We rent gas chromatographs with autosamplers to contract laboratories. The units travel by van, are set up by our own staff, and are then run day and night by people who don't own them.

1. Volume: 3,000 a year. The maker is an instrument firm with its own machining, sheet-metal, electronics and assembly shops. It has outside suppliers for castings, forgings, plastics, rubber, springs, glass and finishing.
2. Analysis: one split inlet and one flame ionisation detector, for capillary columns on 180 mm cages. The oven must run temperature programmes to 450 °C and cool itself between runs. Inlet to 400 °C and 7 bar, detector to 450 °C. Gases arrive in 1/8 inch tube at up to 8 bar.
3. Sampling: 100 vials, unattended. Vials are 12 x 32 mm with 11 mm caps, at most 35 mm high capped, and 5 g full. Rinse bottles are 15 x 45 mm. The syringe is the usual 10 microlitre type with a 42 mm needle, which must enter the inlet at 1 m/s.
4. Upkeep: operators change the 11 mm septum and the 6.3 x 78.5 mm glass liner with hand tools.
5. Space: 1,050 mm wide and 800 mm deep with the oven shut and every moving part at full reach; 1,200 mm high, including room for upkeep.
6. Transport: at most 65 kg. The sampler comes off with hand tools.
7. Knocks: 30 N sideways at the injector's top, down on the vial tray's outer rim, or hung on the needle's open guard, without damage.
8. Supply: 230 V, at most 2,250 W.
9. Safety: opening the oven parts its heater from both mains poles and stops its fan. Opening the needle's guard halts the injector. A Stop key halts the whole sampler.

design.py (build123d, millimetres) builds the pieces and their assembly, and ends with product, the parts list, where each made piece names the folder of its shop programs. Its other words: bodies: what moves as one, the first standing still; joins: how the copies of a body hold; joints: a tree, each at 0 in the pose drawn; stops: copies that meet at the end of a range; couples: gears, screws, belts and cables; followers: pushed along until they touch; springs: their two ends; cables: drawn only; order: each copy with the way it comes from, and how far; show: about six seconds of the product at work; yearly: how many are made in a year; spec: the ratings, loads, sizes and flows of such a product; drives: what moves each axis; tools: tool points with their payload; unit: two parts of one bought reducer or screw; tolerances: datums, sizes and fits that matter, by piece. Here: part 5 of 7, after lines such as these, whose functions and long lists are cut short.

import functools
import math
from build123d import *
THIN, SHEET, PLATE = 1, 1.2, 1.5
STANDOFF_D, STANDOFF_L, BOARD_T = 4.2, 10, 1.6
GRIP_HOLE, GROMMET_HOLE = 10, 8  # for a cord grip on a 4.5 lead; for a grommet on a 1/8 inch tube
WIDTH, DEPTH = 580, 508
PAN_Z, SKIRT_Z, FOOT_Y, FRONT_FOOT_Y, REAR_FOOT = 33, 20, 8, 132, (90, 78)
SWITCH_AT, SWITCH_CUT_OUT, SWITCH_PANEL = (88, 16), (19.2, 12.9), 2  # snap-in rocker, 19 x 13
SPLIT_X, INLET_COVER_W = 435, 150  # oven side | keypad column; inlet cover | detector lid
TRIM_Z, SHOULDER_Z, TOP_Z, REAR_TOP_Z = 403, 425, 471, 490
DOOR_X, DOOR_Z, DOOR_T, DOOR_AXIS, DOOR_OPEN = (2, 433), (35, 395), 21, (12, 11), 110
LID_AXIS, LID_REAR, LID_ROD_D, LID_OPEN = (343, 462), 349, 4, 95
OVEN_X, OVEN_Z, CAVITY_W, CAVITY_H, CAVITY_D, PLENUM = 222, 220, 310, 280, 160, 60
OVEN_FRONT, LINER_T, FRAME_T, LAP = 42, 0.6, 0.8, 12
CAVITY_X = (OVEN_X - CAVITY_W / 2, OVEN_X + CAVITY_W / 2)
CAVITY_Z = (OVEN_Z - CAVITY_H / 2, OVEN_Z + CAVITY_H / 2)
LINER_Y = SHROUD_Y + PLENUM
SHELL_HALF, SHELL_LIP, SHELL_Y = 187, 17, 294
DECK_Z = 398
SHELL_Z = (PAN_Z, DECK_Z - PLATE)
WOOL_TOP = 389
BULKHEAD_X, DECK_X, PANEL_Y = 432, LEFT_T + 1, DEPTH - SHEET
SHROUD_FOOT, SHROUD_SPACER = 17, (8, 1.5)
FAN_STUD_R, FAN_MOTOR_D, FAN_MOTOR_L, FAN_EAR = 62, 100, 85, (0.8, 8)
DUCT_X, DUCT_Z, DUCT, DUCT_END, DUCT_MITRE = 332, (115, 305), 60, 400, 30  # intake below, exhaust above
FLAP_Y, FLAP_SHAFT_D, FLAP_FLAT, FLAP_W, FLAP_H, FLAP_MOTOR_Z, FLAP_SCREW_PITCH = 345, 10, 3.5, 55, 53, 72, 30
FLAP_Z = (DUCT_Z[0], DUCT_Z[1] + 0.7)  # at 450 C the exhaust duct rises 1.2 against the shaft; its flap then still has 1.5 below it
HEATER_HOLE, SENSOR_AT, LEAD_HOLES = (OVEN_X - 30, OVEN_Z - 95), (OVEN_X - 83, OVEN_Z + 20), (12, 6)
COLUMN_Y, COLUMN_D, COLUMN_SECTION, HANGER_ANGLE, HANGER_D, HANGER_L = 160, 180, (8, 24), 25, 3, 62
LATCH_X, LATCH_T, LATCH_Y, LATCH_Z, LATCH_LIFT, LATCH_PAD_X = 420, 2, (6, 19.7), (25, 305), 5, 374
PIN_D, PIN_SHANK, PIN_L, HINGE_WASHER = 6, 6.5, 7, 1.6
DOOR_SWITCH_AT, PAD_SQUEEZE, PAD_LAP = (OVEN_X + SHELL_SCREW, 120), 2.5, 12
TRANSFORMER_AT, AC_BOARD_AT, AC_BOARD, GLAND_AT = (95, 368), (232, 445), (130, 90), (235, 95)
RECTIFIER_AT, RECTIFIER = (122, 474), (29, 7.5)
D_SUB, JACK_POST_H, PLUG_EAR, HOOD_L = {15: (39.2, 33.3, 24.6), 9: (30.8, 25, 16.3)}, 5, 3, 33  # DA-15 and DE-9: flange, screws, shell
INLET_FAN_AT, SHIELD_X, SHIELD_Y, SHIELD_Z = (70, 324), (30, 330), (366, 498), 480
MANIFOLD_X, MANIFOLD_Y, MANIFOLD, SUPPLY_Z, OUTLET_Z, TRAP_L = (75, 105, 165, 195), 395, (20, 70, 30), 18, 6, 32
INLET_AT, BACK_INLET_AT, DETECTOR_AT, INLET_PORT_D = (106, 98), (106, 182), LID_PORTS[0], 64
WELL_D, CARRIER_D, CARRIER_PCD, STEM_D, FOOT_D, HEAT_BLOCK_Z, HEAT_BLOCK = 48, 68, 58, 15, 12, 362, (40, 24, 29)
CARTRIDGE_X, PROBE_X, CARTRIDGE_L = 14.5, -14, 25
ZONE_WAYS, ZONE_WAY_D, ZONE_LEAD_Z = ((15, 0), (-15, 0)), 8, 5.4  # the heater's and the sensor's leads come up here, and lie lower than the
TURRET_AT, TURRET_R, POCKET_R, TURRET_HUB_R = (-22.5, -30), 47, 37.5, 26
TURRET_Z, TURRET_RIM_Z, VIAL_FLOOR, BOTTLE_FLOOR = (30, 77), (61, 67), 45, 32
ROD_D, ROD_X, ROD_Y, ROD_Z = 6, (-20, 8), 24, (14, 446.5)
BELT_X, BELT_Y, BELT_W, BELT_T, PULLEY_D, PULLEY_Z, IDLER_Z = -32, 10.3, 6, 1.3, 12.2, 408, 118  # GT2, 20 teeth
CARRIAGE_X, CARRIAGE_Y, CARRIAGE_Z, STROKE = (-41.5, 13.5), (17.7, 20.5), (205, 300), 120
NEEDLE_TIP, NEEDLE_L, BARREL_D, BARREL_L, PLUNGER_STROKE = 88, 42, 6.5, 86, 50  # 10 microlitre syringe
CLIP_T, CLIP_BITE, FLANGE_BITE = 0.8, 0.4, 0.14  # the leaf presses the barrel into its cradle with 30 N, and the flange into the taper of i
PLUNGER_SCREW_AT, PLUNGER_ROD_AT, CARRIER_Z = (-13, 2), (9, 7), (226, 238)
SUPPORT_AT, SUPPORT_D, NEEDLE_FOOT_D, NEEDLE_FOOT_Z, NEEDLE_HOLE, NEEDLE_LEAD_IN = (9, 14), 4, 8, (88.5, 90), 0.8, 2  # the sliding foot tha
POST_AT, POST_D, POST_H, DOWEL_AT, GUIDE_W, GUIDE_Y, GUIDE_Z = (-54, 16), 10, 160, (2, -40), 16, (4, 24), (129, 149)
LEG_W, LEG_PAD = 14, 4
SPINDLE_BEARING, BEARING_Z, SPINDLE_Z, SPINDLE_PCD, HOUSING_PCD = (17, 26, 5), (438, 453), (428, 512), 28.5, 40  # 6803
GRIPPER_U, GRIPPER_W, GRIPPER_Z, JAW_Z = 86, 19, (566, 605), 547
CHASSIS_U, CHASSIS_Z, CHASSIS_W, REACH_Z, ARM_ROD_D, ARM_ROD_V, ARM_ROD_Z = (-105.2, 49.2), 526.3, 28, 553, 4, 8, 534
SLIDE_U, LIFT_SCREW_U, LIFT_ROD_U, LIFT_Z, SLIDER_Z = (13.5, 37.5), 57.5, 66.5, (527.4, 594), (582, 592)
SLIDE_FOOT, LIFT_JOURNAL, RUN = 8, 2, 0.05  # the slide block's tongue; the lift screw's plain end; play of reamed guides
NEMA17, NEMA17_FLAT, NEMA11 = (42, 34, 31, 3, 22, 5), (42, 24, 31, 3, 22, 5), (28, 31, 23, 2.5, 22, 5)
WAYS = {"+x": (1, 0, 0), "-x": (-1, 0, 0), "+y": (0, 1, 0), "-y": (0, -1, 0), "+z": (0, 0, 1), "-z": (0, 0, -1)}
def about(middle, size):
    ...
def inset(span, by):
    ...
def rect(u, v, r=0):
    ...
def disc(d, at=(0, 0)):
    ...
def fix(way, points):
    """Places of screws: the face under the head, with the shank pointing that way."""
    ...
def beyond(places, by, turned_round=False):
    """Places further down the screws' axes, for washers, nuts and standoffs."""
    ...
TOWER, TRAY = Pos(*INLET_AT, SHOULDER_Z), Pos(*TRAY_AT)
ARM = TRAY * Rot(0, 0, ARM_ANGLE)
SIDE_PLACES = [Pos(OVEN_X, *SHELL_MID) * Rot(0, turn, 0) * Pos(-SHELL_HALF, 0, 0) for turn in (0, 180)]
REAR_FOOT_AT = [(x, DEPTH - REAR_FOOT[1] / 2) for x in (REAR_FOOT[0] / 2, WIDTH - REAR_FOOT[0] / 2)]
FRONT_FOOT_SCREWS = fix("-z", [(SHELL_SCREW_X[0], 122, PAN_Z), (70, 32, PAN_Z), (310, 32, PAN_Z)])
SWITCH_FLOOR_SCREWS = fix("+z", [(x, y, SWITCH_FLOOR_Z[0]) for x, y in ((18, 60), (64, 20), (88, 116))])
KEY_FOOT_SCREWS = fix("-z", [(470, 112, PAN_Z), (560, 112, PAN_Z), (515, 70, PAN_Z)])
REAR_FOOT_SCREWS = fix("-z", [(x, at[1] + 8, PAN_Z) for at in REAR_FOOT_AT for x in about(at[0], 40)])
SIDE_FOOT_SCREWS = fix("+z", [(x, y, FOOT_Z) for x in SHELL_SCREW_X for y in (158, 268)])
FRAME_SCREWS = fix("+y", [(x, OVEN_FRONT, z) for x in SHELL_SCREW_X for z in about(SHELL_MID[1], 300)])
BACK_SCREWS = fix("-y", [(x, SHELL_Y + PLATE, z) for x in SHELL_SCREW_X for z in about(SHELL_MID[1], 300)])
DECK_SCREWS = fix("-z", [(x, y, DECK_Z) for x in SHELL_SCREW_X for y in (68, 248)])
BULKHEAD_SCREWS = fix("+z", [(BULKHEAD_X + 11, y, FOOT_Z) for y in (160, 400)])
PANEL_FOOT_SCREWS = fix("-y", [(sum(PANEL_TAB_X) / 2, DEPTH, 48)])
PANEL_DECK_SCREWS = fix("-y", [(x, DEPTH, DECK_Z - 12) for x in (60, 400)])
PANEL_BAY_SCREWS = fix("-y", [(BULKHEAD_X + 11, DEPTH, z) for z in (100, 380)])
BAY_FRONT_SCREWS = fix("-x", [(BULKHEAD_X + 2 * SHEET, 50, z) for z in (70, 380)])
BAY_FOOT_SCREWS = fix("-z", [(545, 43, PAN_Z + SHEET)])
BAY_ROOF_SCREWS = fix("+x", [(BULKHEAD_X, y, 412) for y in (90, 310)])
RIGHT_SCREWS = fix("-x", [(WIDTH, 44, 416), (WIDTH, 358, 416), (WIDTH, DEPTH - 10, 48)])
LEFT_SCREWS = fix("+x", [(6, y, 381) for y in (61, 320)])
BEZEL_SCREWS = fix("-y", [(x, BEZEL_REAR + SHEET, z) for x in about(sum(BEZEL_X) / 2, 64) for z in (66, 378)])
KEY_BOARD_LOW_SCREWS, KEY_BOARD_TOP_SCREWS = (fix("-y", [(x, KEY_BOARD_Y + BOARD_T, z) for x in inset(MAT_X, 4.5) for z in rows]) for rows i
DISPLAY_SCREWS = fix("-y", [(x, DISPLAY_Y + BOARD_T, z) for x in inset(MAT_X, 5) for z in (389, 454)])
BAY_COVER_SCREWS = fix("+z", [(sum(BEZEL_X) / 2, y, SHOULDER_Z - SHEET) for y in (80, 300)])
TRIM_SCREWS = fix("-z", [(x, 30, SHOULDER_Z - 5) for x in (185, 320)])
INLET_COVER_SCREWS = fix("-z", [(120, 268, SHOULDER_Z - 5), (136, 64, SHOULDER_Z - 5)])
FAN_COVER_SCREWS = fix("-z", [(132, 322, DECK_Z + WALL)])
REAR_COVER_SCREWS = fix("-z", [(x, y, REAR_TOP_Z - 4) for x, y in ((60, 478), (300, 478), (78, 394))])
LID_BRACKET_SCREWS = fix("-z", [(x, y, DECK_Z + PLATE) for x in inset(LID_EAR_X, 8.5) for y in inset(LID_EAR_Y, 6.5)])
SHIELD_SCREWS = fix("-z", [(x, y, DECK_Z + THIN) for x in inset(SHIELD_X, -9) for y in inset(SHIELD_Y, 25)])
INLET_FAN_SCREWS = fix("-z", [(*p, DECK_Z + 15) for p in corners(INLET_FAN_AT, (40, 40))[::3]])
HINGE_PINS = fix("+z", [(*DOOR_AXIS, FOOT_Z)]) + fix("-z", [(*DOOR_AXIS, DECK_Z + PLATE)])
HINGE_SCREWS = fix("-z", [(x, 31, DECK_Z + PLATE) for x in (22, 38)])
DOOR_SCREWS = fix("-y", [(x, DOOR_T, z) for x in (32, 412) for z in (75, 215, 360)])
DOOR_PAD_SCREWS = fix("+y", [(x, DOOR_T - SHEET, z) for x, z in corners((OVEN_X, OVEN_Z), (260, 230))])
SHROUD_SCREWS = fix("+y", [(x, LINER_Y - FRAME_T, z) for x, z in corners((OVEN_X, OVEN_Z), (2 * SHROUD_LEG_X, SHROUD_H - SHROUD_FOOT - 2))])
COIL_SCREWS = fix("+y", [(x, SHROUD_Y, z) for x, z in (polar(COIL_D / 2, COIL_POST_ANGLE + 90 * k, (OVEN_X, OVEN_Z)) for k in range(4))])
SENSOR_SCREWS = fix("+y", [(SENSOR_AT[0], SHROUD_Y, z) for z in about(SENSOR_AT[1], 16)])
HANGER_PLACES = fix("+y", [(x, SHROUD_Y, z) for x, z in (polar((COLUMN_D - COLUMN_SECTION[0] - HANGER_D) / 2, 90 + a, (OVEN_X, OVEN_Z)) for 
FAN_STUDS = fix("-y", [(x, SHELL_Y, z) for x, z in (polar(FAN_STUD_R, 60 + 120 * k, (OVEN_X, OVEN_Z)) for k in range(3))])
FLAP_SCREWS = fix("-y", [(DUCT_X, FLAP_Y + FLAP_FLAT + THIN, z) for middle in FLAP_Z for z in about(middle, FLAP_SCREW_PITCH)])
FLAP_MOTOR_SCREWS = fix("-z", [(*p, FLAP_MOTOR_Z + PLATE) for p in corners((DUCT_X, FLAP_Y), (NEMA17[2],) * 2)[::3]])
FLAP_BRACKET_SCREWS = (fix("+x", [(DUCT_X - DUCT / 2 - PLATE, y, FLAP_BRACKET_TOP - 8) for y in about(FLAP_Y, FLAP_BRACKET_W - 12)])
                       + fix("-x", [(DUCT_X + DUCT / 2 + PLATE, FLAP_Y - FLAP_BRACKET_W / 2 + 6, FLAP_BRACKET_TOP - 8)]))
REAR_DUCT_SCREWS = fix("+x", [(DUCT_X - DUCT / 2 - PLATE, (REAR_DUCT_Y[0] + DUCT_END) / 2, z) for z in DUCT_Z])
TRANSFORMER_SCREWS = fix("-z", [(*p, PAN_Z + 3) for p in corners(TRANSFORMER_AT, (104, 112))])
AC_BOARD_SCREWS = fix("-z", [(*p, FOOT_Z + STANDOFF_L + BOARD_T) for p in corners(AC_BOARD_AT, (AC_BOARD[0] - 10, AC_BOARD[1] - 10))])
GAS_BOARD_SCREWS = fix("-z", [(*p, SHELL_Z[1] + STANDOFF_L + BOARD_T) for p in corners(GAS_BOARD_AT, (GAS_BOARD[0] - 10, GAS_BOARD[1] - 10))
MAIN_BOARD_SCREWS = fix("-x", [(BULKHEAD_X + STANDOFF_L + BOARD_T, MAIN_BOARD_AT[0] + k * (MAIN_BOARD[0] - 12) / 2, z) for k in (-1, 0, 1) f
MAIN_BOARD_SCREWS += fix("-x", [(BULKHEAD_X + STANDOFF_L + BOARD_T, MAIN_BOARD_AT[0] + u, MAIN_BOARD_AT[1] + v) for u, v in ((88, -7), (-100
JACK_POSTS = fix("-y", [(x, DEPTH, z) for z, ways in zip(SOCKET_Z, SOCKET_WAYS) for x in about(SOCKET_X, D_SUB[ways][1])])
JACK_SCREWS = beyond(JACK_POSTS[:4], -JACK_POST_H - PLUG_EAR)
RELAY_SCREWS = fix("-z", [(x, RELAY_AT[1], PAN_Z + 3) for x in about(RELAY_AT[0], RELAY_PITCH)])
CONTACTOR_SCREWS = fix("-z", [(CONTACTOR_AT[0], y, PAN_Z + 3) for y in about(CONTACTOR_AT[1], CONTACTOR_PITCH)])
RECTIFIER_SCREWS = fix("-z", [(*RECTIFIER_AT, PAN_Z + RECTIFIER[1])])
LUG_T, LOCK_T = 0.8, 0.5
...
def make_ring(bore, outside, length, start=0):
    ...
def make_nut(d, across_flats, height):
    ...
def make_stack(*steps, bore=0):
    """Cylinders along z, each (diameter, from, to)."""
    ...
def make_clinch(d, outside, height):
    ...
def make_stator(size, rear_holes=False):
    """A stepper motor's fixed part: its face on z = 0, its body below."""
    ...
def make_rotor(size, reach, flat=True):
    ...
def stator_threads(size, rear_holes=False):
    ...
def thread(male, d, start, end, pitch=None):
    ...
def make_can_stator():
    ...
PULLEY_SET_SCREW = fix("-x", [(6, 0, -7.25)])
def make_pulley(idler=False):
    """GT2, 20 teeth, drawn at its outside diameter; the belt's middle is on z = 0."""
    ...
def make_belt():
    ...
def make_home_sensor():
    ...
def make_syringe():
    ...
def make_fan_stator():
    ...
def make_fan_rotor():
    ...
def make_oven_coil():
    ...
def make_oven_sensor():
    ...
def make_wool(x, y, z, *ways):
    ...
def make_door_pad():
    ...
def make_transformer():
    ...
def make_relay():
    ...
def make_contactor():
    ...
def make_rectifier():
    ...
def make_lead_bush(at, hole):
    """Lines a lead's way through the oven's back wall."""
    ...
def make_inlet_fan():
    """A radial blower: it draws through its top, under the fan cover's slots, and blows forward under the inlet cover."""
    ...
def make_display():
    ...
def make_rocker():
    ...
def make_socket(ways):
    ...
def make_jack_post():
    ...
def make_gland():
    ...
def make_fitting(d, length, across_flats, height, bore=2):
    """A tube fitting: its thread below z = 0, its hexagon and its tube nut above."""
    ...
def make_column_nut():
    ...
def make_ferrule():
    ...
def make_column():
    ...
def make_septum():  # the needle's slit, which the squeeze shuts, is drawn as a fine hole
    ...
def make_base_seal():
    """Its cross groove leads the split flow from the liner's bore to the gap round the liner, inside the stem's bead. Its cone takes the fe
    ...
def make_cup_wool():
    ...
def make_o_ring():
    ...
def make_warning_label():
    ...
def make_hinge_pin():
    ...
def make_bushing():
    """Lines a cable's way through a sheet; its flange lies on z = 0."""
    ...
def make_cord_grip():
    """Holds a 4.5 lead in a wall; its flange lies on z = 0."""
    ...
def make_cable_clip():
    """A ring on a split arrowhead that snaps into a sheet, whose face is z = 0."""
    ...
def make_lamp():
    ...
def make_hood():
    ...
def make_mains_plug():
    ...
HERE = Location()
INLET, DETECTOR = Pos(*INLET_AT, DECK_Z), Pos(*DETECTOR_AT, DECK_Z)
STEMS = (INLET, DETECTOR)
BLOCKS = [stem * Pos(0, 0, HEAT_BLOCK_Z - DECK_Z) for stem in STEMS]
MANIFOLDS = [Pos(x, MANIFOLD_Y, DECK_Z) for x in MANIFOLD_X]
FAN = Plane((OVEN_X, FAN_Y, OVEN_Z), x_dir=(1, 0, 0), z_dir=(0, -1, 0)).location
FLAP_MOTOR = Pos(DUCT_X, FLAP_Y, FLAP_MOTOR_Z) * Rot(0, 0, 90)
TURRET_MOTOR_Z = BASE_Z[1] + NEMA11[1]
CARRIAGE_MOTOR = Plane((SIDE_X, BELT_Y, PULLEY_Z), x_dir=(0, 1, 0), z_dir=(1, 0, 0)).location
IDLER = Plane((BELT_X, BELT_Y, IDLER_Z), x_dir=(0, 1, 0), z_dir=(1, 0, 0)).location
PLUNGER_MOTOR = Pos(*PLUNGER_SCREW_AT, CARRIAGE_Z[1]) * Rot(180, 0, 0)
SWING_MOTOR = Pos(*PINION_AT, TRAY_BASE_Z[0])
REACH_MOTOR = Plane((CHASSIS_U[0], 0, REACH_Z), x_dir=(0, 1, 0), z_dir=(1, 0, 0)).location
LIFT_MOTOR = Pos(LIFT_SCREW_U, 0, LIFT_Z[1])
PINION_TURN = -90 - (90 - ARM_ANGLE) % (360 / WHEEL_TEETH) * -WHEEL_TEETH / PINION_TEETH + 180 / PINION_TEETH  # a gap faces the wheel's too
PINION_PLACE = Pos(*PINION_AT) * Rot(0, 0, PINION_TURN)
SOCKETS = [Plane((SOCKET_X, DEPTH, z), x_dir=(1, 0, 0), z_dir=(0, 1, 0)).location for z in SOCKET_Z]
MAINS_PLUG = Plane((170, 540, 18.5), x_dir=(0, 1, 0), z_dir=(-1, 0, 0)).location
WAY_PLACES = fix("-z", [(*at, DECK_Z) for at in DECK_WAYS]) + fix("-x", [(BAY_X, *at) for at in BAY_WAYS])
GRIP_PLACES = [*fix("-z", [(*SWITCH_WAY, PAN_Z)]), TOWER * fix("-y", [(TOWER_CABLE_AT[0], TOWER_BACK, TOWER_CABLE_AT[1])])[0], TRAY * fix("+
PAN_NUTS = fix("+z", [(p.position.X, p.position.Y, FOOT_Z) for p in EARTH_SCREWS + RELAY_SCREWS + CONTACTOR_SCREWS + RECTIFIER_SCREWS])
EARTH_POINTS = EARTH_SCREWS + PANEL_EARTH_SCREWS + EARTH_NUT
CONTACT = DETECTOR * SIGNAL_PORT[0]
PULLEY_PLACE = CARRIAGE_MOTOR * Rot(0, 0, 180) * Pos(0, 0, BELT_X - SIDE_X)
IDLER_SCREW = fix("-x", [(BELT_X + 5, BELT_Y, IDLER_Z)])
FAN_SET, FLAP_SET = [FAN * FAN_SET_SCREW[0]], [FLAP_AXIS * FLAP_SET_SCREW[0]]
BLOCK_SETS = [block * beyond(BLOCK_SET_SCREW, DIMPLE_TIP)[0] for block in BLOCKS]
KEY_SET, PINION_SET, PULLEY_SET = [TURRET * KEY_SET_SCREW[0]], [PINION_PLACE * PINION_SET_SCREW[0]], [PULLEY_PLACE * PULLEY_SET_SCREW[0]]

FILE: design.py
SCREWS = {  # piece: its standard, its shape's sizes, and its groups by frame
    "Chassis screw": ("TAPPING 4.2x9.5", (4.2, 9.5, True), {
        HERE: [SIDE_FOOT_SCREWS, FRAME_SCREWS, BACK_SCREWS, DECK_SCREWS, BULKHEAD_SCREWS, PANEL_FOOT_SCREWS, PANEL_DECK_SCREWS, PANEL_BAY_SCREWS,
               BAY_FRONT_SCREWS, BAY_FOOT_SCREWS, BAY_ROOF_SCREWS, RIGHT_SCREWS, FAN_COVER_SCREWS, LID_BRACKET_SCREWS, SHIELD_SCREWS, CARRIER_SCREWS, HINGE_SCREWS,
               FLAP_BRACKET_SCREWS, REAR_DUCT_SCREWS],
        TOWER: [SPINE_SCREWS]}),
    "Cover screw": ("TAPPING 4.2x13", (4.2, 13, True), {
        HERE: [FRONT_FOOT_SCREWS, KEY_FOOT_SCREWS, REAR_FOOT_SCREWS, DOOR_SCREWS, LEFT_SCREWS, REAR_COVER_SCREWS], TOWER: [TOWER_SHELL_SCREWS, TOWER_BACK_SCREWS], TRAY: [TRAY_PLATE_SCREWS]}),
    "Trim screw": ("TAPPING 4.2x28", (4.2, 28, True), {HERE: [TRIM_SCREWS, INLET_COVER_SCREWS]}),
    "Long screw": ("TAPPING 4.2x38", (4.2, 38, True), {HERE: [SHROUD_SCREWS]}),
    "Tray screw": ("ISO7045 M4x35", (4, 35), {TRAY: [LEG_SCREWS]}),
    "Small screw": ("TAPPING 2.9x6.5", (2.9, 6.5, True), {HERE: [KEY_BOARD_TOP_SCREWS], TOWER: [STRIPPER_SCREWS, LIGHT_SCREWS], ARM: [LIFT_BRACKET_SCREWS]}),
    "Boss screw": ("TAPPING 2.9x9.5", (2.9, 9.5, True), {HERE: [KEY_BOARD_LOW_SCREWS, DISPLAY_SCREWS, SWITCH_FLOOR_SCREWS], TOWER: [BELT_CLAMP_SCREWS], TRAY: [TRAY_BOARD_SCREWS], ARM: [SPINDLE_SCREWS, ARM_SCREWS]}),
    "Jaw screw": ("TAPPING 2.9x13", (2.9, 13, True), {ARM: [JAW_SCREWS]}),
    "Fan screw": ("TAPPING 2.9x22", (2.9, 22, True), {HERE: [INLET_FAN_SCREWS]}),
    "Sensor screw": ("TAPPING 2.2x6.5", (2.2, 6.5, True), {TOWER: [CARRIAGE_HOME_SCREWS, PANE_SENSOR_SCREWS], ARM: [REACH_HOME_SCREWS, LIFT_HOME_SCREWS, LIFT_MOTOR_SCREWS]}),
    "Long sensor screw": ("TAPPING 2.2x9.5", (2.2, 9.5, True), {TOWER: [PLUNGER_HOME_SCREWS, TURRET_HOME_SCREWS], TRAY: [SWING_HOME_SCREWS]}),
    "Screw M2.5": ("ISO4762 M2.5x5", (2.5, 5), {TOWER: [FORK_SCREWS], ARM: [REACH_MOTOR_SCREWS]}),
    "Long screw M2.5": ("ISO4762 M2.5x6", (2.5, 6), {TOWER: [TURRET_MOTOR_SCREWS, PLUNGER_MOTOR_SCREWS]}),
    "Short screw M3": ("ISO7045 M3x5", (3, 5), {HERE: [FLAP_MOTOR_SCREWS, SENSOR_SCREWS]}),
    "Screw M3": ("ISO7045 M3x6", (3, 6), {HERE: [COIL_SCREWS, FLAP_SCREWS, AC_BOARD_SCREWS, GAS_BOARD_SCREWS, MAIN_BOARD_SCREWS, MANIFOLD_SCREWS, JACK_SCREWS], TOWER: [CARRIAGE_MOTOR_SCREWS, TOWER_BOARD_SCREWS, HINGE_ARM_SCREWS], TRAY: [SWING_MOTOR_SCREWS]}),
    "Long screw M3": ("ISO7045 M3x8", (3, 8), {TOWER: [GUIDE_SCREWS], TRAY: [HOUSING_SCREWS], ARM: [SLIDE_SCREWS]}),
    "Idler screw": ("ISO7045 M3x16", (3, 16), {TOWER: [IDLER_SCREW]}),
    "Earth screw": ("ISO7045 M4x6", (4, 6), {HERE: [EARTH_SCREWS, PANEL_EARTH_SCREWS]}),
    "Long screw M4": ("ISO7045 M4x12", (4, 12), {HERE: [RECTIFIER_SCREWS]}),
    "Screw M4": ("ISO7045 M4x8", (4, 8), {HERE: [DOOR_PAD_SCREWS, BAY_COVER_SCREWS, BEZEL_SCREWS, RELAY_SCREWS, CONTACTOR_SCREWS], TRAY: [TRAY_FLOOR_SCREWS]}),
    "Screw M5": ("ISO7045 M5x8", (5, 8), {HERE: [TRANSFORMER_SCREWS]}),
    "Set screw M4": ("ISO4026 M4x6", (4, 6), {HERE: [FAN_SET, BLOCK_SETS]}),
    "Set screw M3": ("ISO4026 M3x4", (3, 4), {HERE: [FLAP_SET], TOWER: [KEY_SET, PULLEY_SET], TRAY: [PINION_SET]}),
}
SEATS = {piece: [(group, frame * place) for frame, groups in frames.items() for group in groups for place in group] for piece, (_, _, frames) in SCREWS.items()}


def screws(piece):
    shape = (make_set_screw if piece.startswith("Set") else make_screw)(*SCREWS[piece][1])
    return [place * shape for _, place in SEATS[piece]]


def members(*groups):
    return [(f"{piece}-{k}", place) for piece, seats in SEATS.items() for k, (group, place) in enumerate(seats, 1) if any(group is g for g in groups)]


def named(*groups):
    return [name for name, _ in members(*groups)]


def series(piece, last, first=1):
    return [f"{piece}-{k}" for k in range(first, last + 1)]


def one(*pieces):
    return [f"{piece}-1" for piece in pieces]


def toward(way, frame=HERE):
    return [round(v, 6) for v in (frame * Pos(WAYS[way])).position - frame.position]


def point(frame, *xyz):
    return [round(v, 4) for v in (frame * Pos(*xyz)).position]


def put(copies, way=None, travel=60, frame=HERE):
    copies = [copies] if isinstance(copies, str) else copies
    step = {"put": [c if c[0] == "@" or c.rpartition("-")[2].isdigit() else f"{c}-1" for c in copies]}
    return step | {"from": toward(way, frame), "travel": travel} if way else step


def route(copies, *moves, frame=HERE):
    """Moves are (way, length), from the piece's place outward."""
    return put(copies) | {"path": [[length * v for v in toward(way, frame)] for way, length in moves]}


def drive(*groups, travel=45):
    ways = {}
    for name, place in members(*groups):
        ways.setdefault(tuple(toward("+z", place)), []).append(name)
    return [{"put": names, "from": list(way), "travel": travel} for way, names in ways.items()]


def group(name, *steps):
    return {"group": name, "steps": list(steps)}


if __name__ == "__main__":
    rear_foot, liner_side, oven_side, flap, hanger = make_rear_foot(), make_liner_side(), make_oven_side(), make_flap(), make_hanger()
    rear_duct, flap_seat, shroud_spacer, insulator, reducer = make_rear_duct(), make_flap_seat(), make_shroud_spacer(), make_insulator(), make_reducer()
    base_seal, ferrule, jack_post, thumb_screw = make_base_seal(), make_ferrule(), make_jack_post(), make_stack((3, -10, 0), (10, 0, 3))
    carrier_plate, heat_block, manifold, sampler_board = make_carrier_plate(), make_heat_block(), make_manifold(), make_sampler_board()
    guide_rod, hinge_arm, quadrant, arm_rod = make_guide_rod(), make_hinge_arm(), make_quadrant(), make_arm_rod()
    liner_x, liner_z, wool_y = inset(CAVITY_X, -LINER_T), inset(CAVITY_Z, -LINER_T), (OVEN_FRONT + FRAME_T, LINER_Y + LINER_T)
    wool_x = about(OVEN_X, 2 * (SHELL_HALF - THIN))
    relief = ("x", rect(inset(wool_y, 18), (WOOL_TOP, DECK_Z)), (0, SPLIT_X))  # clears the tips of the deck's screws
    wool_side = make_wool((0, liner_x[0] - wool_x[0]), wool_y, (PAN_Z, SHELL_Z[1]), relief)
    wool_back = make_wool(wool_x, (wool_y[1], SHELL_Y), (PAN_Z, WOOL_TOP), ("y", back_wall_ways(0.5) + [disc(SHROUD_SPACER[0] + 0.2, (p.position.X, p.position.Z)) for p in SHROUD_SCREWS], (LINER_Y, SHELL_Y)))
    wool_roof = make_wool(liner_x, wool_y, (liner_z[1], SHELL_Z[1]), relief, ("z", [disc(WELL_D, at) for at in (INLET_AT, DETECTOR_AT)], (liner_z[1], WOOL_TOP)))
    standoff, clinch_m4, clinch_m5, nylon = make_ring(3, STANDOFF_D, STANDOFF_L), make_clinch(4, 7.9, 2), make_clinch(5, 8.7, 2), make_ring(6.4, 12, HINGE_WASHER)
    stud, washer, nut_m4, nut_m3, nut_m8 = make_stack((4, 0, 16)), make_ring(4.3, 9, 0.8), make_nut(4, 7, 3.2), make_nut(3, 5.5, 2.4), make_nut(8, 13, 4)
    hinge_pin, socket, hood, bushing, column_nut, home_sensor = make_hinge_pin(), make_socket(15), make_hood(), make_bushing(), make_column_nut(), make_home_sensor()
    cartridge, probe = make_stack((CARTRIDGE_D, -CARTRIDGE_L, 0)), make_stack((PROBE_D, -CARTRIDGE_L, 0))
    valve, gauge = make_stack((8.95, -18.5, -15), (8, -15, -8), (10, -8, 0), (18, 0, 32)), make_stack((5, -5, 0), (16, 0, 20))
    fitting, restrictor, short_port = make_fitting(5, 5, 9, 16), make_fitting(5, 5, 8, 16, 1), make_fitting(8, 7, 13, 23)
    lug, lock_washer, hook_stud, cord_grip = make_ring(4.3, 9, LUG_T, -LOCK_T - LUG_T), make_ring(4.3, 8, LOCK_T, -LOCK_T), make_stack((4, 0, 8)), make_cord_grip()
    grommet = make_stack((GROMMET_HOLE + 1, -SHEET - 1.5, -SHEET), (GROMMET_HOLE, -SHEET, 0), (GROMMET_HOLE + 2, 0, 1.5), bore=3.2)
    insert, zone_bush = make_ring(4, 5, 6, -6), make_stack((ZONE_WAY_D - 0.3, -2.5, PLATE), (ZONE_WAY_D + 1.5, PLATE, PLATE + 2), bore=5.5)
    cable_clip, led, bush = make_cable_clip(), make_lamp(), make_ring(ARM_ROD_D + 0.06, BUSH_OD, BUSH_L)
    inner_ring, outer_ring = make_ring(BEARING_D, 19.9, BEARING_W), make_ring(20.5, BEARING_OD, BEARING_W)
    standoff_places = [*beyond(AC_BOARD_SCREWS + GAS_BOARD_SCREWS + MAIN_BOARD_SCREWS, BOARD_T + STANDOFF_L), *(TOWER * p for p in beyond(TOWER_BOARD_SCREWS, BOARD_T + STANDOFF_L))]
    home_places = [TOWER * Plane(CARRIAGE_HOME_SCREWS[0].position, x_dir=(0, 0, -1), z_dir=(0, -1, 0)).location, TOWER * Plane(PLUNGER_HOME_SCREWS[0].position, x_dir=(0, 0, -1), z_dir=(0, -1, 0)).location,
                   TOWER * Plane(TURRET_HOME_SCREWS[0].position, x_dir=(-1, 0, 0), z_dir=(0, 0, 1)).location, TRAY * Plane(SWING_HOME_SCREWS[0].position, x_dir=(0, 1, 0), z_dir=(0, 0, 1)).location,
                   ARM * Plane(REACH_HOME_SCREWS[0].position, x_dir=(0, 0, -1), z_dir=(-1, 0, 0)).location, ARM * Plane(LIFT_HOME_SCREWS[0].position, x_dir=(0, 0, 1), z_dir=(1, 0, 0)).location,
                   TOWER * Plane(PANE_SENSOR_SCREWS[0].position, x_dir=(0, 0, 1), z_dir=(0, -1, 0)).location]
    assembly = Compound(children=[
        HERE * make_base_pan(),  # Base pan-1
        HERE * make_front_foot(),  # Front foot-1
        HERE * make_switch_floor(),  # Switch floor-1
        HERE * make_keypad_foot(),  # Keypad foot-1
        *[Pos(*at) * rear_foot for at in REAR_FOOT_AT],  # Rear foot
        Plane((SWITCH_AT[0], SWITCH_FACE, SWITCH_AT[1]), x_dir=(1, 0, 0), z_dir=(0, -1, 0)).location * make_rocker(),  # Power switch-1
        HERE * make_liner(),  # Liner-1
        *[Pos(x, 0, OVEN_Z) * Rot(0, turn, 0) * liner_side for x, turn in zip(CAVITY_X, (0, 180))],  # Liner side
        HERE * make_oven_frame(),  # Oven frame-1
        DUCT_PLACES[0] * make_intake_duct(),  # Intake duct-1
        DUCT_PLACES[1] * make_duct(),  # Duct-1
        *[place * Pos(0, FLAP_Y + FLAP_FLAT) * flap_seat for place in DUCT_PLACES],  # Flap seat
        *[place * rear_duct for place in REAR_DUCT_PLACES],  # Rear duct
        HERE * make_wool(liner_x, wool_y, (PAN_Z, liner_z[0])),  # Floor insulation-1
        *[Pos(x, 0, 0) * wool_side for x in (wool_x[0], liner_x[1])],  # Side insulation
        HERE * wool_back,  # Back insulation-1
        HERE * wool_roof,  # Roof insulation-1
        *[place * oven_side for place in SIDE_PLACES],  # Oven side
        *[place * shroud_spacer for place in beyond(SHROUD_SCREWS, FRAME_T + LINER_T, True)],  # Shroud spacer
        HERE * make_oven_back(),  # Oven back-1
        EARTH_STUD[0] * hook_stud,  # Earth stud-1
        EARTH_NUT[0] * nut_m4,  # Earth nut-1
        HERE * make_lead_bush(HEATER_HOLE, LEAD_HOLES[0]),  # Heater bush-1
        HERE * make_lead_bush(SENSOR_AT, LEAD_HOLES[1]),  # Sensor bush-1
        *[place * stud for place in FAN_STUDS],  # Motor stud
        *[place * washer for by in (PLATE, PLATE + sum(FAN_EAR)) for place in beyond(FAN_STUDS, -by)],  # Washer
        *[place * nut_m4 for place in beyond(FAN_STUDS, -PLATE - sum(FAN_EAR) - FAN_EAR[0])],  # Motor nut
        HERE * make_fan_stator(),  # Fan stator-1
        FAN * make_fan_rotor(),  # Fan rotor-1
        FAN * make_fan_hub(),  # Fan hub-1
        FAN * Rot(0, 0, 20) * make_fan_wheel(),  # Fan wheel-1
        HERE * make_shroud(),  # Shroud-1
        HERE * make_oven_coil(),  # Oven heater-1
        HERE * make_oven_sensor(),  # Oven sensor-1
        *[Pos(place.position) * hanger for place in HANGER_PLACES],  # Column hanger
        *[place * nut_m3 for place in HANGER_PLACES + beyond(HANGER_PLACES, FRAME_T, True)],  # Hanger nut
        Pos(OVEN_X, COLUMN_Y, OVEN_Z) * make_column(),  # Column-1
        HERE * make_flap_bracket(),  # Flap bracket-1
        FLAP_MOTOR * make_stator(NEMA17),  # Flap stator-1
        FLAP_MOTOR * make_rotor(NEMA17, 20),  # Flap rotor-1
        FLAP_AXIS * make_flap_shaft(),  # Flap shaft-1
        *[Pos(DUCT_X, FLAP_Y + FLAP_FLAT, z) * flap for z in FLAP_Z],  # Flap
        Plane((DOOR_SWITCH_AT[0], OVEN_FRONT, DOOR_SWITCH_AT[1]), z_dir=(0, -1, 0)).location * make_stack((6, -18, 0), (10, 0, 13), (4, 13, OVEN_FRONT - DOOR_T)),  # Door switch-1
        Plane((DOOR_SWITCH_AT[0], OVEN_FRONT + FRAME_T + THIN, DOOR_SWITCH_AT[1]), x_dir=(0, 0, 1), z_dir=(0, 1, 0)).location * make_nut(6, 10, 3.2),  # Switch nut-1
        HERE * make_transformer(),  # Transformer-1
        HERE * make_relay(),  # Solid-state relay-1
        HERE * make_contactor(),  # Contactor-1
        Pos(*RECTIFIER_AT, PAN_Z) * make_rectifier(),  # Rectifier-1
        *[place * clinch_m5 for place in beyond(TRANSFORMER_SCREWS, 3 + PLATE, True)],  # Clinch nut M5
        *[place * clinch_m4 for place in PAN_NUTS + beyond(PANEL_EARTH_SCREWS, LOCK_T + LUG_T + SHEET, True) + beyond(TRAY_SCREWS, LEG_PAD + SHOULDER_Z - DECK_Z + PLATE, True)],  # Clinch nut M4
        *[place * lug for place in EARTH_POINTS],  # Earth lug
        *[place * lock_washer for place in EARTH_POINTS],  # Lock washer
        *[place * hook_stud for place in beyond(HOOK_STUDS, 0, True)],  # Cover stud
        *[place * standoff for place in standoff_places],  # Standoff

        AC_BOARD_PLACE * make_ac_board(),  # AC board-1
        HERE * make_bulkhead(),  # Bulkhead-1
        MAIN_BOARD_PLACE * make_main_board(),  # Main board-1
        HERE * make_deck(),  # Deck-1
        HERE * make_rear_panel(),  # Rear panel-1
        *[place * socket for place in SOCKETS[:2]],  # Socket
        SOCKETS[2] * make_socket(9),  # Host socket-1
        *[place * jack_post for place in JACK_POSTS],  # Jack post
        *[place * hood for place in SOCKETS[:2]],  # Sampler plug
        MAINS_PLUG * make_mains_plug(),  # Mains plug-1
        *[place * bushing for place in WAY_PLACES],  # Bushing
        *[place * cord_grip for place in GRIP_PLACES],  # Cord grip
        *[place * grommet for place in GROMMETS],  # Grommet
        *[place * cable_clip for place in PAN_CLIPS + DECK_CLIPS + PANEL_CLIPS],  # Cable clip
        Plane((GLAND_AT[0], DEPTH, GLAND_AT[1]), z_dir=(0, 1, 0)).location * make_gland(),  # Cord gland-1
        Plane((GLAND_AT[0], PANEL_Y, GLAND_AT[1]), z_dir=(0, -1, 0)).location * make_nut(16, 24, 8),  # Gland nut-1
        *[stem * carrier_plate for stem in STEMS],  # Carrier plate
        *[block * heat_block for block in BLOCKS],  # Heat block
        *[block * HEAT_WELLS[0][0] * cartridge for block in BLOCKS],  # Cartridge heater
        *[block * HEAT_WELLS[1][0] * probe for block in BLOCKS],  # Zone sensor
        *[stem * Pos(*at) * zone_bush for at in ZONE_WAYS for stem in STEMS],  # Zone bush
        INLET * make_inlet_body(),  # Inlet body-1
        INLET * make_ring(4, 6.3, 78.5, INLET_FOOT),  # Glass liner-1
        INLET * Pos(0, 0, INLET_TOP - 0.65) * make_o_ring(),  # Liner O-ring-1
        INLET * make_top_insert(),  # Top insert-1
        INLET * make_insert_nut(),  # Insert nut-1
        INLET * make_septum(),  # Septum-1
        INLET * make_septum_nut(),  # Septum nut-1
        *[stem * base_seal for stem in STEMS],  # Base seal
        *[stem * reducer for stem in STEMS],  # Reducing nut
        *[stem * ferrule for stem in STEMS],  # Ferrule
        INLET * Pos(0, 0, CUP_Z) * make_cup(),  # Inlet cup-1
        INLET * Pos(0, 0, CUP_Z) * make_cup_wool(),  # Cup insulation-1
        INLET * Pos(0, 0, CUP_Z - FRAME_T) * Rot(180, 0, 0) * make_nut(10, 16, 5),  # Cup nut-1
        *[place * nut_m8 for place in beyond(GAS_PORTS, THIN, True)],  # Thin nut M8
        *[stem * Pos(0, 0, FERRULE_Z) * column_nut for stem in STEMS],  # Column nut
        DETECTOR * make_detector_base(),  # Detector base-1
        DETECTOR * make_jet(),  # Jet-1
        *[DETECTOR * Pos(0, 0, z) * insulator for z in INSULATOR_Z],  # Insulator
        DETECTOR * make_collector(),  # Collector-1
        DETECTOR * make_chimney(),  # Chimney-1
        CONTACT * make_interconnect(),  # Interconnect-1
        CONTACT * make_contact_sleeve(),  # Contact sleeve-1
        CONTACT * make_stack((2.4, *PIN_HEAD_Z), (1.5, PIN_HEAD_Z[1], PIN_END)),  # Contact pin-1
        CONTACT * Pos(0, 0, CONTACT_Z) * make_contact_spring(),  # Contact spring-1
        DETECTOR * IGNITER_PORT[0] * make_stack((5, -4.5, 0), (8, 0, 12)),  # Igniter-1
        *[place * manifold for place in MANIFOLDS],  # Manifold
        *[place * VALVE_PORT[0] * valve for place in MANIFOLDS],  # Valve
        *[place * GAUGE_PORT[0] * gauge for place in MANIFOLDS],  # Pressure sensor
        *[place * SUPPLY_PORT[0] * fitting for place in MANIFOLDS],  # Gas fitting
        *[place * OUTLET_PORT[0] * restrictor for place in (MANIFOLDS[0], *MANIFOLDS[2:])],  # Restrictor
        MANIFOLDS[1] * OUTLET_PORT[0] * make_stack((5, -5, 0), (11, 0, TRAP_L - 6), (7, TRAP_L - 6, TRAP_L), bore=2),  # Split trap-1
        GAS_BOARD_PLACE * make_gas_board(),  # Pneumatics board-1
        HERE * make_shield(),  # Shield-1
        GAS_PORTS[0] * make_fitting(8, 7, 11, 37),  # Split vent-1
        *[place * short_port for place in GAS_PORTS[1:]],  # Purge vent
        Pos(*INLET_FAN_AT, DECK_Z) * make_inlet_fan(),  # Inlet fan-1
        HERE * make_door_skin(),  # Door skin-1
        HERE * make_door_plate(),  # Door plate-1
        HERE * make_door_pad(),  # Door pad-1
        HERE * make_latch(),  # Latch-1
        Pos(LATCH_X, LATCH_SPRING_Y, LATCH_Z[1]) * make_latch_spring(),  # Latch spring-1
        HERE * make_hinge_plate(),  # Hinge plate-1
        *[place * hinge_pin for place in HINGE_PINS],  # Hinge pin
        *[Pos(*DOOR_AXIS, z) * nylon for z in (PAN_Z, LUG_Z[1])],  # Hinge washer
        HERE * make_bay_front(),  # Bay front-1
        HERE * make_bezel(),  # Bezel-1
        HERE * make_lens(),  # Lens-1
        HERE * make_display(),  # Display-1
        HERE * make_keypad(),  # Keypad-1
        KEY_BOARD_PLACE * make_key_board(),  # Keypad board-1
        HERE * make_bay_roof(),  # Bay roof-1
        HERE * make_electronics_cover(),  # Electronics cover-1
        *[place * insert for place in beyond(BAY_COVER_SCREWS, SHEET) + [TRAY * p for p in beyond(TRAY_FLOOR_SCREWS, THIN)] + beyond(BEZEL_SCREWS, SHEET)],  # Insert
        HERE * make_right_cover(),  # Right cover-1
        HERE * make_left_cover(),  # Left cover-1
        HERE * make_front_trim(),  # Front trim-1
        HERE * make_lid_bracket(),  # Lid bracket-1
        HERE * make_detector_lid(),  # Detector lid-1
        Plane((LID_X[0], *LID_AXIS), z_dir=(1, 0, 0)).location * make_lid_rod(),  # Lid rod-1
        HERE * make_inlet_cover(),  # Inlet cover-1
        HERE * make_warning_label(),  # Warning label-1
        HERE * make_fan_cover(),  # Fan cover-1
        HERE * make_pneumatics_cover(),  # Pneumatics cover-1
        TOWER * Pos(*POST_AT) * make_post(),  # Tower post-1
        TOWER * make_tower_base(),  # Tower base-1
        TOWER * make_tower_frame(),  # Tower frame-1
        TOWER * make_post_guide(),  # Post guide-1
        TOWER * make_tower_shell(),  # Tower shell-1
        TOWER * make_tower_back(),  # Tower back-1
        TOWER * make_tower_door(),  # Tower door-1
        TOWER * Plane((MAGNET_AT[0], LIGHT_Y, MAGNET_AT[1]), z_dir=(0, -1, 0)).location * make_stack((4, 0, 3)),  # Door magnet-1
        *[TOWER * place * hinge_arm for place in HINGE_ARM_PLACES],  # Hinge arm
        TOWER * make_light_panel(),  # Light panel-1
        *[TOWER * place * led for place in beyond(LIGHT_PLACES, 1)],  # Status light
        TOWER * make_stripper(),  # Stripper arm-1
        TOWER * Pos(*TURRET_AT, TURRET_MOTOR_Z) * make_stator(NEMA11, True),  # Turret stator-1
        TOWER * TURRET * Pos(0, 0, TURRET_MOTOR_Z) * make_rotor(NEMA11, 11.5),  # Turret rotor-1
        TOWER * TURRET * make_key_hub(),  # Key hub-1
        TOWER * TURRET * make_turret(),  # Turret-1
        TOWER * TURRET * Pos(0, 0, TURRET_Z[1]) * make_stack((6, 0, 3.9), (12, 3.9, 6.9), bore=3),  # Turret nut-1
        *[TOWER * Pos(x, ROD_Y, ROD_Z[0]) * guide_rod for x in ROD_X],  # Guide rod
        TOWER * Pos(ROD_X[0], ROD_Y) * make_stop_sleeve(),  # Stop sleeve-1
        TOWER * CARRIAGE_MOTOR * make_stator(NEMA17),  # Carriage stator-1
        TOWER * CARRIAGE_MOTOR * Rot(0, 0, 180) * make_rotor(NEMA17, 19),  # Carriage rotor-1
        TOWER * PULLEY_PLACE * make_pulley(),  # Pulley-1
        TOWER * IDLER * Pos(0, 0, SIDE_X - BELT_X) * make_ring(3, STANDOFF_D, 8),  # Idler standoff-1
        TOWER * IDLER * make_stack((5, -6, 5), (8, -2, 2), bore=3.1),  # Idler race-1
        TOWER * IDLER * make_pulley(True),  # Idler-1
        TOWER * make_belt(),  # Belt-1
        TOWER * make_carriage(),  # Carriage-1
        TOWER * make_belt_clamp(),  # Belt clamp-1
        TOWER * make_syringe(),  # Syringe-1
        TOWER * make_syringe_clip(),  # Syringe clip-1
        TOWER * beyond(CLIP_SCREWS, CLIP_T)[0] * make_ring(3, 4, 6, -6),  # Clip insert-1
        TOWER * Pos(*SUPPORT_AT, NEEDLE_FOOT_Z[0]) * make_support_rod(),  # Support rod-1
        TOWER * make_needle_foot(),  # Needle foot-1
        TOWER * make_support_fork(),  # Support fork-1
        TOWER * Pos(*SUPPORT_AT, NEEDLE_FOOT_Z[1]) * make_support_spring(),  # Support spring-1
        TOWER * make_stack((1, NEEDLE_TIP + NEEDLE_L + 8, BUTTON_Z[0]), (BUTTON_D, *BUTTON_Z)),  # Plunger-1
        TOWER * Pos(*PLUNGER_ROD_AT, CARRIAGE_Z[0]) * make_plunger_rod(),  # Plunger rod-1
        TOWER * make_plunger_carrier(),  # Plunger carrier-1
        *[TOWER * place * thumb_screw for place in THUMB_SCREW + CLIP_SCREWS],  # Thumb screw
        TOWER * PLUNGER_MOTOR * make_stator(NEMA11),  # Plunger stator-1
        TOWER * PLUNGER_MOTOR * make_rotor(NEMA11, 77, False),  # Plunger screw-1
        TOWER * Pos(*PLUNGER_SCREW_AT) * make_ring(5.1, NUT_D, CARRIER_Z[1] - CARRIER_Z[0], CARRIER_Z[0]),  # Plunger nut-1
        *[place * sampler_board for place in (TOWER * TOWER_BOARD_PLACE, TRAY * TRAY_BOARD_PLACE)],  # Sampler board
        *[place * home_sensor for place in home_places],  # Home sensor
        TRAY * make_tray_base(),  # Tray base-1
        TRAY * make_tray_floor(),  # Tray floor-1
        TRAY * make_tray_plate(),  # Tray plate-1
        *[TRAY * Rot(0, 0, 90 * k) * quadrant for k in range(4)],  # Quadrant
        TRAY * make_bearing_housing(),  # Bearing housing-1
        *[ARM * Pos(0, 0, z) * inner_ring for z in BEARING_Z],  # Inner ring
        *[ARM * Pos(0, 0, z) * outer_ring for z in BEARING_Z],  # Outer ring
        ARM * make_bearing_spacer(),  # Bearing spacer-1
        TRAY * SWING_MOTOR * make_stator(NEMA17_FLAT),  # Swing stator-1
        TRAY * SWING_MOTOR * Rot(0, 0, PINION_TURN) * make_rotor(NEMA17_FLAT, 16),  # Swing rotor-1
        TRAY * PINION_PLACE * make_pinion(),  # Pinion-1
        ARM * make_wheel(),  # Swing wheel-1
        ARM * make_spindle(),  # Spindle-1
        ARM * make_ring(16.1, 19.8, 1, BEARING_Z[0] - 1),  # Shim ring-1
        ARM * Pos(0, 0, BEARING_Z[0] - 9) * make_nut(16, 24, 8),  # Spindle nut-1
        ARM * make_hub(),  # Hub-1
        ARM * make_slide_block(),  # Slide block-1
        *[ARM * Plane((u, v, ARM_ROD_Z), z_dir=(1, 0, 0)).location * bush for u in (SLIDE_U[0], SLIDE_U[1] - BUSH_L) for v in (-ARM_ROD_V, ARM_ROD_V)],  # Slide bush
        ARM * make_arm_chassis(),  # Arm chassis-1
        *[ARM * Plane((CHASSIS_U[0], v, ARM_ROD_Z), z_dir=(1, 0, 0)).location * arm_rod for v in (-ARM_ROD_V, ARM_ROD_V)],  # Arm rod
        ARM * REACH_MOTOR * make_stator(NEMA11),  # Reach stator-1
        ARM * REACH_MOTOR * make_rotor(NEMA11, 148, False),  # Reach screw-1
        ARM * Plane((SLIDE_U[0], 0, REACH_Z), z_dir=(1, 0, 0)).location * make_ring(5.1, NUT_D, 12),  # Reach nut-1
        ARM * make_lift_bracket(),  # Lift bracket-1
        ARM * Pos(LIFT_ROD_U, 0, LIFT_Z[0]) * make_lift_rod(),  # Lift rod-1
        ARM * LIFT_MOTOR * make_can_stator(),  # Lift stator-1
        ARM * LIFT_MOTOR * make_stack((LIFT_JOURNAL, LIFT_Z[0] - LIFT_Z[1], -64), (3, -64, 9.3), (8, 1.7, 8.3)),  # Lift screw-1
        ARM * Pos(LIFT_SCREW_U, 0) * make_ring(3.1, LIFT_NUT_D, SLIDER_Z[1] - SLIDER_Z[0], SLIDER_Z[0]),  # Lift nut-1
        ARM * make_slider(),  # Slider-1
        ARM * make_gripper_cover(),  # Gripper cover-1
        ARM * Pos(GRIPPER_U, 0) * make_jaw(),  # Jaw-1
        ARM * make_arm_shell(),  # Arm shell-1
        ARM * make_arm_cover(),  # Arm cover-1
        *screws("Chassis screw"),  # Chassis screw
        *screws("Cover screw"),  # Cover screw
        *screws("Trim screw"),  # Trim screw
        *screws("Long screw"),  # Long screw
        *screws("Small screw"),  # Small screw
        *screws("Boss screw"),  # Boss screw
        *screws("Jaw screw"),  # Jaw screw
        *screws("Fan screw"),  # Fan screw
        *screws("Sensor screw"),  # Sensor screw
        *screws("Long sensor screw"),  # Long sensor screw
        *screws("Screw M2.5"),  # Screw M2.5
        *screws("Long screw M2.5"),  # Long screw M2.5
        *screws("Short screw M3"),  # Short screw M3
        *screws("Screw M3"),  # Screw M3
        *screws("Long screw M3"),  # Long screw M3
        *screws("Idler screw"),  # Idler screw
        *screws("Earth screw"),  # Earth screw
        *screws("Long screw M4"),  # Long screw M4
        *screws("Tray screw"),  # Tray screw
        *screws("Screw M4"),  # Screw M4
        *screws("Screw M5"),  # Screw M5
        *screws("Set screw M4"),  # Set screw M4
        *screws("Set screw M3"),  # Set screw M3
    ])

WHITE, DOOR_WHITE, GREY, PALE, BLACK = "#dcdcde plastic", "#d3d7de plastic", "#6c7078 plastic", "#9b9aa4 plastic", "#1c1c1e plastic"
COVER, STEEL, ZINC, STAINLESS, FREE, ACETAL = "PC-ABS V0", "steel DC01", "galvanised steel DX51D", "stainless steel 304", "stainless steel 303", "acetal (POM)"
MADE = {  # (material, finish): pieces
    (COVER, WHITE): ["Front foot", "Switch floor", "Keypad foot", "Rear foot", "Bezel", "Electronics cover", "Detector lid", "Fan cover", "Pneumatics cover", "Left cover", "Tower shell", "Tower back",
                     "Tray base", "Tray plate", "Hub", "Arm shell", "Arm cover", "Gripper cover"],
    (COVER, DOOR_WHITE): ["Door skin"], ("PC V0", GREY): ["Front trim"], ("aluminium A380", "#6c7078 paint"): ["Inlet cover"], (COVER, PALE): ["Tower base", "Turret"], ("PP", PALE): ["Quadrant"],
    ("PC", "#7a7466 clear"): ["Tower door"], ("acrylic", "#0e2a2a plastic"): ["Lens"], ("silicone", "#a9abb2 rubber"): ["Keypad"],
    (ACETAL, BLACK): ["Carriage", "Plunger carrier", "Swing wheel", "Slider", "Jaw"], ("PTFE", "white plastic"): ["Insulator", "Contact sleeve"],
    (STEEL, "#dcdcde paint"): ["Base pan", "Right cover", "Rear panel"], (STEEL, "black paint"): ["Tower frame"],
    (ZINC, "zinc steel"): ["Oven side", "Oven back", "Deck", "Bulkhead", "Bay front", "Bay roof", "Door plate", "Flap bracket", "Shield", "Lid bracket", "Tray floor", "Light panel", "Arm chassis", "Lift bracket", "Belt clamp"],
    (STAINLESS, "stainless steel"): ["Liner", "Liner side", "Oven frame", "Duct", "Shroud", "Fan wheel", "Fan hub", "Flap", "Column hanger", "Carrier plate", "Inlet body", "Detector base", "Inlet cup",
                                     "Lid rod", "Hinge plate", "Hinge arm", "Stripper arm", "Latch", "Intake duct", "Rear duct", "Flap seat", "Shroud spacer",
                                     "Support rod", "Needle foot", "Support fork", "Contact spring"],
    (FREE, "stainless steel"): ["Flap shaft", "Top insert", "Insert nut", "Septum nut", "Reducing nut", "Jet", "Collector", "Chimney", "Tower post", "Key hub", "Plunger rod", "Interconnect"],
    ("hardened shaft steel", "steel"): ["Guide rod", "Arm rod", "Lift rod"], ("spring steel", "steel"): ["Latch spring", "Support spring"], ("brass C360", "brass"): ["Pinion"],
    ("aluminium 6061-T6", "aluminium"): ["Heat block", "Manifold", "Bearing housing", "Bearing spacer", "Spindle", "Slide block", "Post guide", "Stop sleeve"],
    ("FR4", "green"): ["AC board", "Main board", "Pneumatics board", "Keypad board", "Sampler board"],
    ("stainless spring steel 301", "stainless steel"): ["Syringe clip"],
}
pieces = {name: {"folder": name.lower().replace(" ", "_"), "material": material, "finish": finish} for (material, finish), names in MADE.items() for name in names}
pieces |= {name: {"bought": standard} for name, (standard, _, _) in SCREWS.items()}
pieces |= {name: {"bought": standard} for name, standard in {
    "Earth stud": "STUD M4x8", "Earth nut": "ISO4032 M4", "Motor stud": "STUD M4x16", "Cover stud": "STUD M4x8", "Washer": "ISO7089 M4", "Motor nut": "ISO4032 M4", "Hanger nut": "ISO4032 M3", "Clinch nut M4": "CLINCH M4", "Clinch nut M5": "CLINCH M5",
    "Clip insert": "INSERT M3x6", "Standoff": "STANDOFF M3x10", "Idler standoff": "STANDOFF M3x8", "Cord gland": "GLAND M16", "Gland nut": "ISO4035 M16x1.5", "Thin nut M8": "ISO4035 M8x1", "Cup nut": "ISO4035 M10x1", "Switch nut": "ISO4035 M6",
    "Liner O-ring": "ORING 6x1.5", "Hinge washer": "NYLON M6", "Door magnet": "MAGNET 4x3", "Status light": "LED 3", "Turret nut": "DIN466 M3", "Inner ring": "BEARING 6803", "Outer ring": "BEARING 6803",
    "Spindle nut": "ISO4035 M16x1", "Insert": "INSERT M4x6"}.items()}
pieces["Liner O-ring"]["material"] = "rubber FKM"
for name in ("Hanger nut", "Cup nut", "Long screw", "Short screw M3", "Screw M3", "Set screw M4"):  # A2, unplated: these kinds serve at 450 C in the oven and the heat blocks
    pieces[name] |= {"material": STAINLESS, "finish": "stainless steel"}
pieces["Syringe clip"]["flexible"] = True


def buy(names, what, material, finish, grams, threads=()):
    """One bought part, or the parts of one unit with the mass of each; the threads are its first part's."""
    names, grams = ([names], [grams]) if isinstance(names, str) else (names, grams)
    for k, (name, mass) in enumerate(zip(names, grams)):
        pieces[name] = {"bought": what, "material": material, "finish": "steel" if k else finish, "grams": mass} | ({"threads": list(threads)} if threads and not k else {})


def tapped(places, d, start, end, pitch=None):
    return [thread(False, d, point(p, 0, 0, -start), point(p, 0, 0, -end), pitch) for p in places]


def stub(d, start, end, male=True, pitch=None):
    return [thread(male, d, (0, 0, start), (0, 0, end), pitch)]


for part, mass in (("Floor", 780), ("Side", 590), ("Back", 980), ("Roof", 460)):
    buy(f"{part} insulation", f"ceramic fibre board 250 kg/m3, 1260 C, cut to size for the {part.lower()}", "ceramic fibre", "white felt", mass)
buy("Cup insulation", "ceramic fibre plug, 1260 C, 44 x 19 x 31", "ceramic fibre", "white felt", 8)
buy("Door pad", "microporous panel, 0.03 W/mK, faced with 8 mm of ceramic felt in glass cloth, with four M4 inserts", "ceramic fibre felt", "white fabric", 640, tapped(DOOR_PAD_SCREWS, 4, SHEET, 10))
buy(["Fan stator", "Fan rotor"], "induction motor 230 V 30 W, 1400 rpm, long shaft, thermally protected, with earth terminal", "steel", "grey paint", [1900, 600])
buy(["Flap stator", "Flap rotor"], "unipolar stepper motor NEMA 17, 24 V 0.3 A, 0.16 N m", "steel", "blackened steel", [170, 50], stator_threads(NEMA17))
buy(["Carriage stator", "Carriage rotor"], "stepper motor NEMA 17 x 34, 1 A, 5.7 ohm, 0.28 N m", "steel", "blackened steel", [170, 50], stator_threads(NEMA17))
buy(["Swing stator", "Swing rotor"], "stepper motor NEMA 17 x 24, 0.7 A, 5.6 ohm, 0.14 N m", "steel", "blackened steel", [110, 35], stator_threads(NEMA17_FLAT))
buy(["Turret stator", "Turret rotor"], "stepper motor NEMA 11, 0.67 A, 5.6 ohm, 0.06 N m", "steel", "blackened steel", [85, 25], stator_threads(NEMA11, True))
buy(["Plunger stator", "Plunger screw", "Plunger nut"], "stepper motor NEMA 11, 0.67 A, 5.6 ohm, 0.06 N m, with lead screw Tr5 x 8, 77 long, and knurled nut", "steel", "blackened steel", [85, 32, 2], stator_threads(NEMA11))
buy(["Reach stator", "Reach screw", "Reach nut"], "stepper motor NEMA 11, 0.67 A, 5.6 ohm, 0.06 N m, with lead screw Tr5 x 8, 148 long, and knurled nut", "steel", "blackened steel", [85, 42, 2], stator_threads(NEMA11))
buy(["Lift stator", "Lift screw", "Lift nut"], "can stepper motor 15 mm, 0.25 A, 15 ohm, 4 mN m, with lead screw Tr3 x 2, journalled at its end, and knurled nut", "steel", "steel", [8, 5, 1])
buy("Pulley", "timing pulley GT2, 20 teeth, bore 5", "aluminium", "aluminium", 6, tapped(PULLEY_SET_SCREW, 3, -2, 3.5))
buy(["Idler race", "Idler"], "idler pulley GT2, 20 teeth, with ball bearing, bore 3", "aluminium", "steel", [2, 4])
buy("Belt", "timing belt GT2, 6 wide, 620 long", "rubber CR", "black rubber", 6)
buy(["Syringe", "Plunger"], "autosampler syringe 10 microlitres, 42 mm needle", "glass", "clear", [8, 1])
buy("Thumb screw", "knurled thumb screw M3 x 10", "stainless steel", "steel", 2, stub(3, 0, -10))
buy("Home sensor", "reflective optical sensor 5 V with plug", "PBT", BLACK, 1)  # the reach's is the side-looking kind, and the flags carry a dot of foil
buy("Slide bush", "polymer plain bush 4 x 5.5 x 6", "PA6", "#d8c98a plastic", 0.1)
buy("Shim ring", "shim ring 16 x 20 x 1", "steel", "steel", 1)
buy("Hinge pin", "shouldered weld pin 6 x 7", "stainless steel", "steel", 1.5)
buy("Bushing", "nylon cable bushing for a 20 mm hole", "PA6", BLACK, 1.2)
buy("Cord grip", "nylon cord grip bushing for a 4.5 mm lead and a 10 mm hole", "PA6", BLACK, 0.5)
buy("Cable clip", "push-in cable clip, heat-stabilised nylon, 10 mm ring, for a 4.8 mm hole", "PA6", BLACK, 0.5)

buy("Grommet", "grommet 3.2 x 8, for 1.2 mm sheet", "rubber EPDM", "black rubber", 0.2)
buy("Sampler plug", "D-sub plug DA-15, with hood", "ABS", GREY, 20)
buy("Jack post", "D-sub jack post M3, 5 across flats", "brass", "steel", 1, stub(3, 0, -5) + stub(3, JACK_POST_H, 1, False))
buy("Power switch", "rocker switch 250 V 6 A, snap-in for a 19.2 x 12.9 cut-out in 2 mm, with insulated receptacles", "PA6", WHITE, 5)
buy("Mains plug", "earthed mains plug CEE 7/7, 16 A", "PVC", BLACK, 45)
buy("Oven heater", "open-coil heater 230 V 1600 W, 33.9 ohm, on ceramic posts, with thermal cut-out", "ceramic", "#b9b2a4 plastic", 260, tapped(COIL_SCREWS, 3, FRAME_T, 8))
buy("Oven sensor", "Pt100 air sensor with mounting tab, 500 C", "stainless steel", "steel", 5, tapped(SENSOR_SCREWS, 3, FRAME_T, FRAME_T + 3))
buy("Column", "capillary column 30 m x 0.32, on a 180 mm cage", "glass", "#b8702c plastic", 60)
buy("Column nut", "column nut M5, male, 1/4 inch hexagon", "stainless steel", "steel", 3, stub(5, 0, -9))
buy("Ferrule", "graphite ferrule for a 0.32 column, 60 degree cone", "graphite", "black paint", 0.1)
buy("Contact pin", "gold-plated crimp contact 1.5 x 21, on the signal lead's core", "brass", "brass", 0.3)
buy("Door switch", "plunger door switch 24 V, M6 body, 3 mm overtravel", "PPS", BLACK, 6, stub(6, 0, -18))
buy("Solid-state relay", "dual solid-state relay 230 V 25 A, control 24 V, panel mount, with finger guard", "PBT", BLACK, 100)
buy("Contactor", "two-pole contactor 250 V 25 A, 3 mm contact gaps, coil 24 V DC with its diode, flange mount, insulated tab receptacles", "PBT", BLACK, 90)
buy("Rectifier", "bridge rectifier GBPC2502, 25 A, with insulated tab receptacles", "PBT", BLACK, 18)
buy("Heater bush", "ceramic lead-through bush 12 x 37", "ceramic", "#e8e4da plastic", 8)
buy("Sensor bush", "ceramic lead-through bush 6 x 37", "ceramic", "#e8e4da plastic", 2)
buy("Zone bush", "ceramic lead-through bush 7.7 x 6", "ceramic", "#e8e4da plastic", 0.5)
buy("Transformer", "mains transformer 230 V to 40 V and 24 V, 700 VA, with thermal fuse", "steel", "blackened steel", 9000)
buy("Earth lug", "ring terminal M4 for the earth wire", "brass", "brass", 0.3)
buy("Lock washer", "toothed lock washer DIN 6797 A4.3", "spring steel", "zinc steel", 0.1)
for name, size, ways, mass in (("Socket", "DA", 15, 12), ("Host socket", "DE", 9, 9)):
    buy(name, f"D-sub socket {size}-{ways}, with M3 nuts", "steel", "steel", mass, tapped(fix("-z", [(u, 0, 0) for u in about(0, D_SUB[ways][1])]), 3, SHEET, SHEET + 3))
buy("Cartridge heater", "cartridge heater 40 V 70 W, 6.5 x 25", "stainless steel", "steel", 6)
buy("Zone sensor", "Pt100 probe 3 x 25", "stainless steel", "steel", 2)
buy("Glass liner", "split inlet liner 6.3 x 78.5", "glass", "clear", 3)
buy("Septum", "inlet septum 11 mm", "silicone", "red rubber", 0.4)
buy("Warning label", "self-adhesive label 58 x 36, printed: HOT AND UNDER PRESSURE. Let oven and inlet cool, shut off the carrier gas, let its pressure fall, then open", "PC", "#f2c21a plastic", 0.7)
buy("Base seal", "gold-plated inlet base seal, lapped, with a 60 degree ferrule seat", "stainless steel", "brass", 2.5)
buy("Igniter", "glow plug igniter 1.5 V, M5", "stainless steel", "steel", 5, stub(5, 0, -4.5))
buy("Valve", "proportional cartridge valve 24 V 2 W, M10 x 1, with seals", "stainless steel", "steel", 55, stub(10, 0, -8))
buy("Pressure sensor", "pressure sensor 0 to 10 bar, 5 V, M5, with seal", "stainless steel", "steel", 18, stub(5, 0, -5))
buy("Gas fitting", "compression fitting 1/8 inch to M5, with seal", "brass", "brass", 7, stub(5, 0, -5))
buy("Restrictor", "compression fitting 1/16 inch to M5, with seal and a sintered frit, across which the flow is measured", "stainless steel", "steel", 5, stub(5, 0, -5))
buy("Split trap", "charcoal trap, compression fitting 1/16 inch to M5, with seal", "stainless steel", "steel", 12, stub(5, 0, -5))
buy("Split vent", "bulkhead vent fitting 1/8 inch, long, M8 x 1", "stainless steel", "steel", 18, stub(8, 0, -7))
buy("Purge vent", "bulkhead vent fitting 1/16 inch, M8 x 1, with a sintered frit for 3 mL/min at 1 bar", "brass", "blackened steel", 16, stub(8, 0, -7))
buy("Inlet fan", "radial blower fan 50 x 15, 24 V 2 W", "PBT", BLACK, 25)
buy("Display", "vacuum fluorescent display module, 4 x 20 characters, 5 V 3 W", "glass", BLACK, 110)
FOOT_THREAD = stub(FOOT_D, REDUCER_Z[1], INLET_FOOT + BEAD_H + 2)
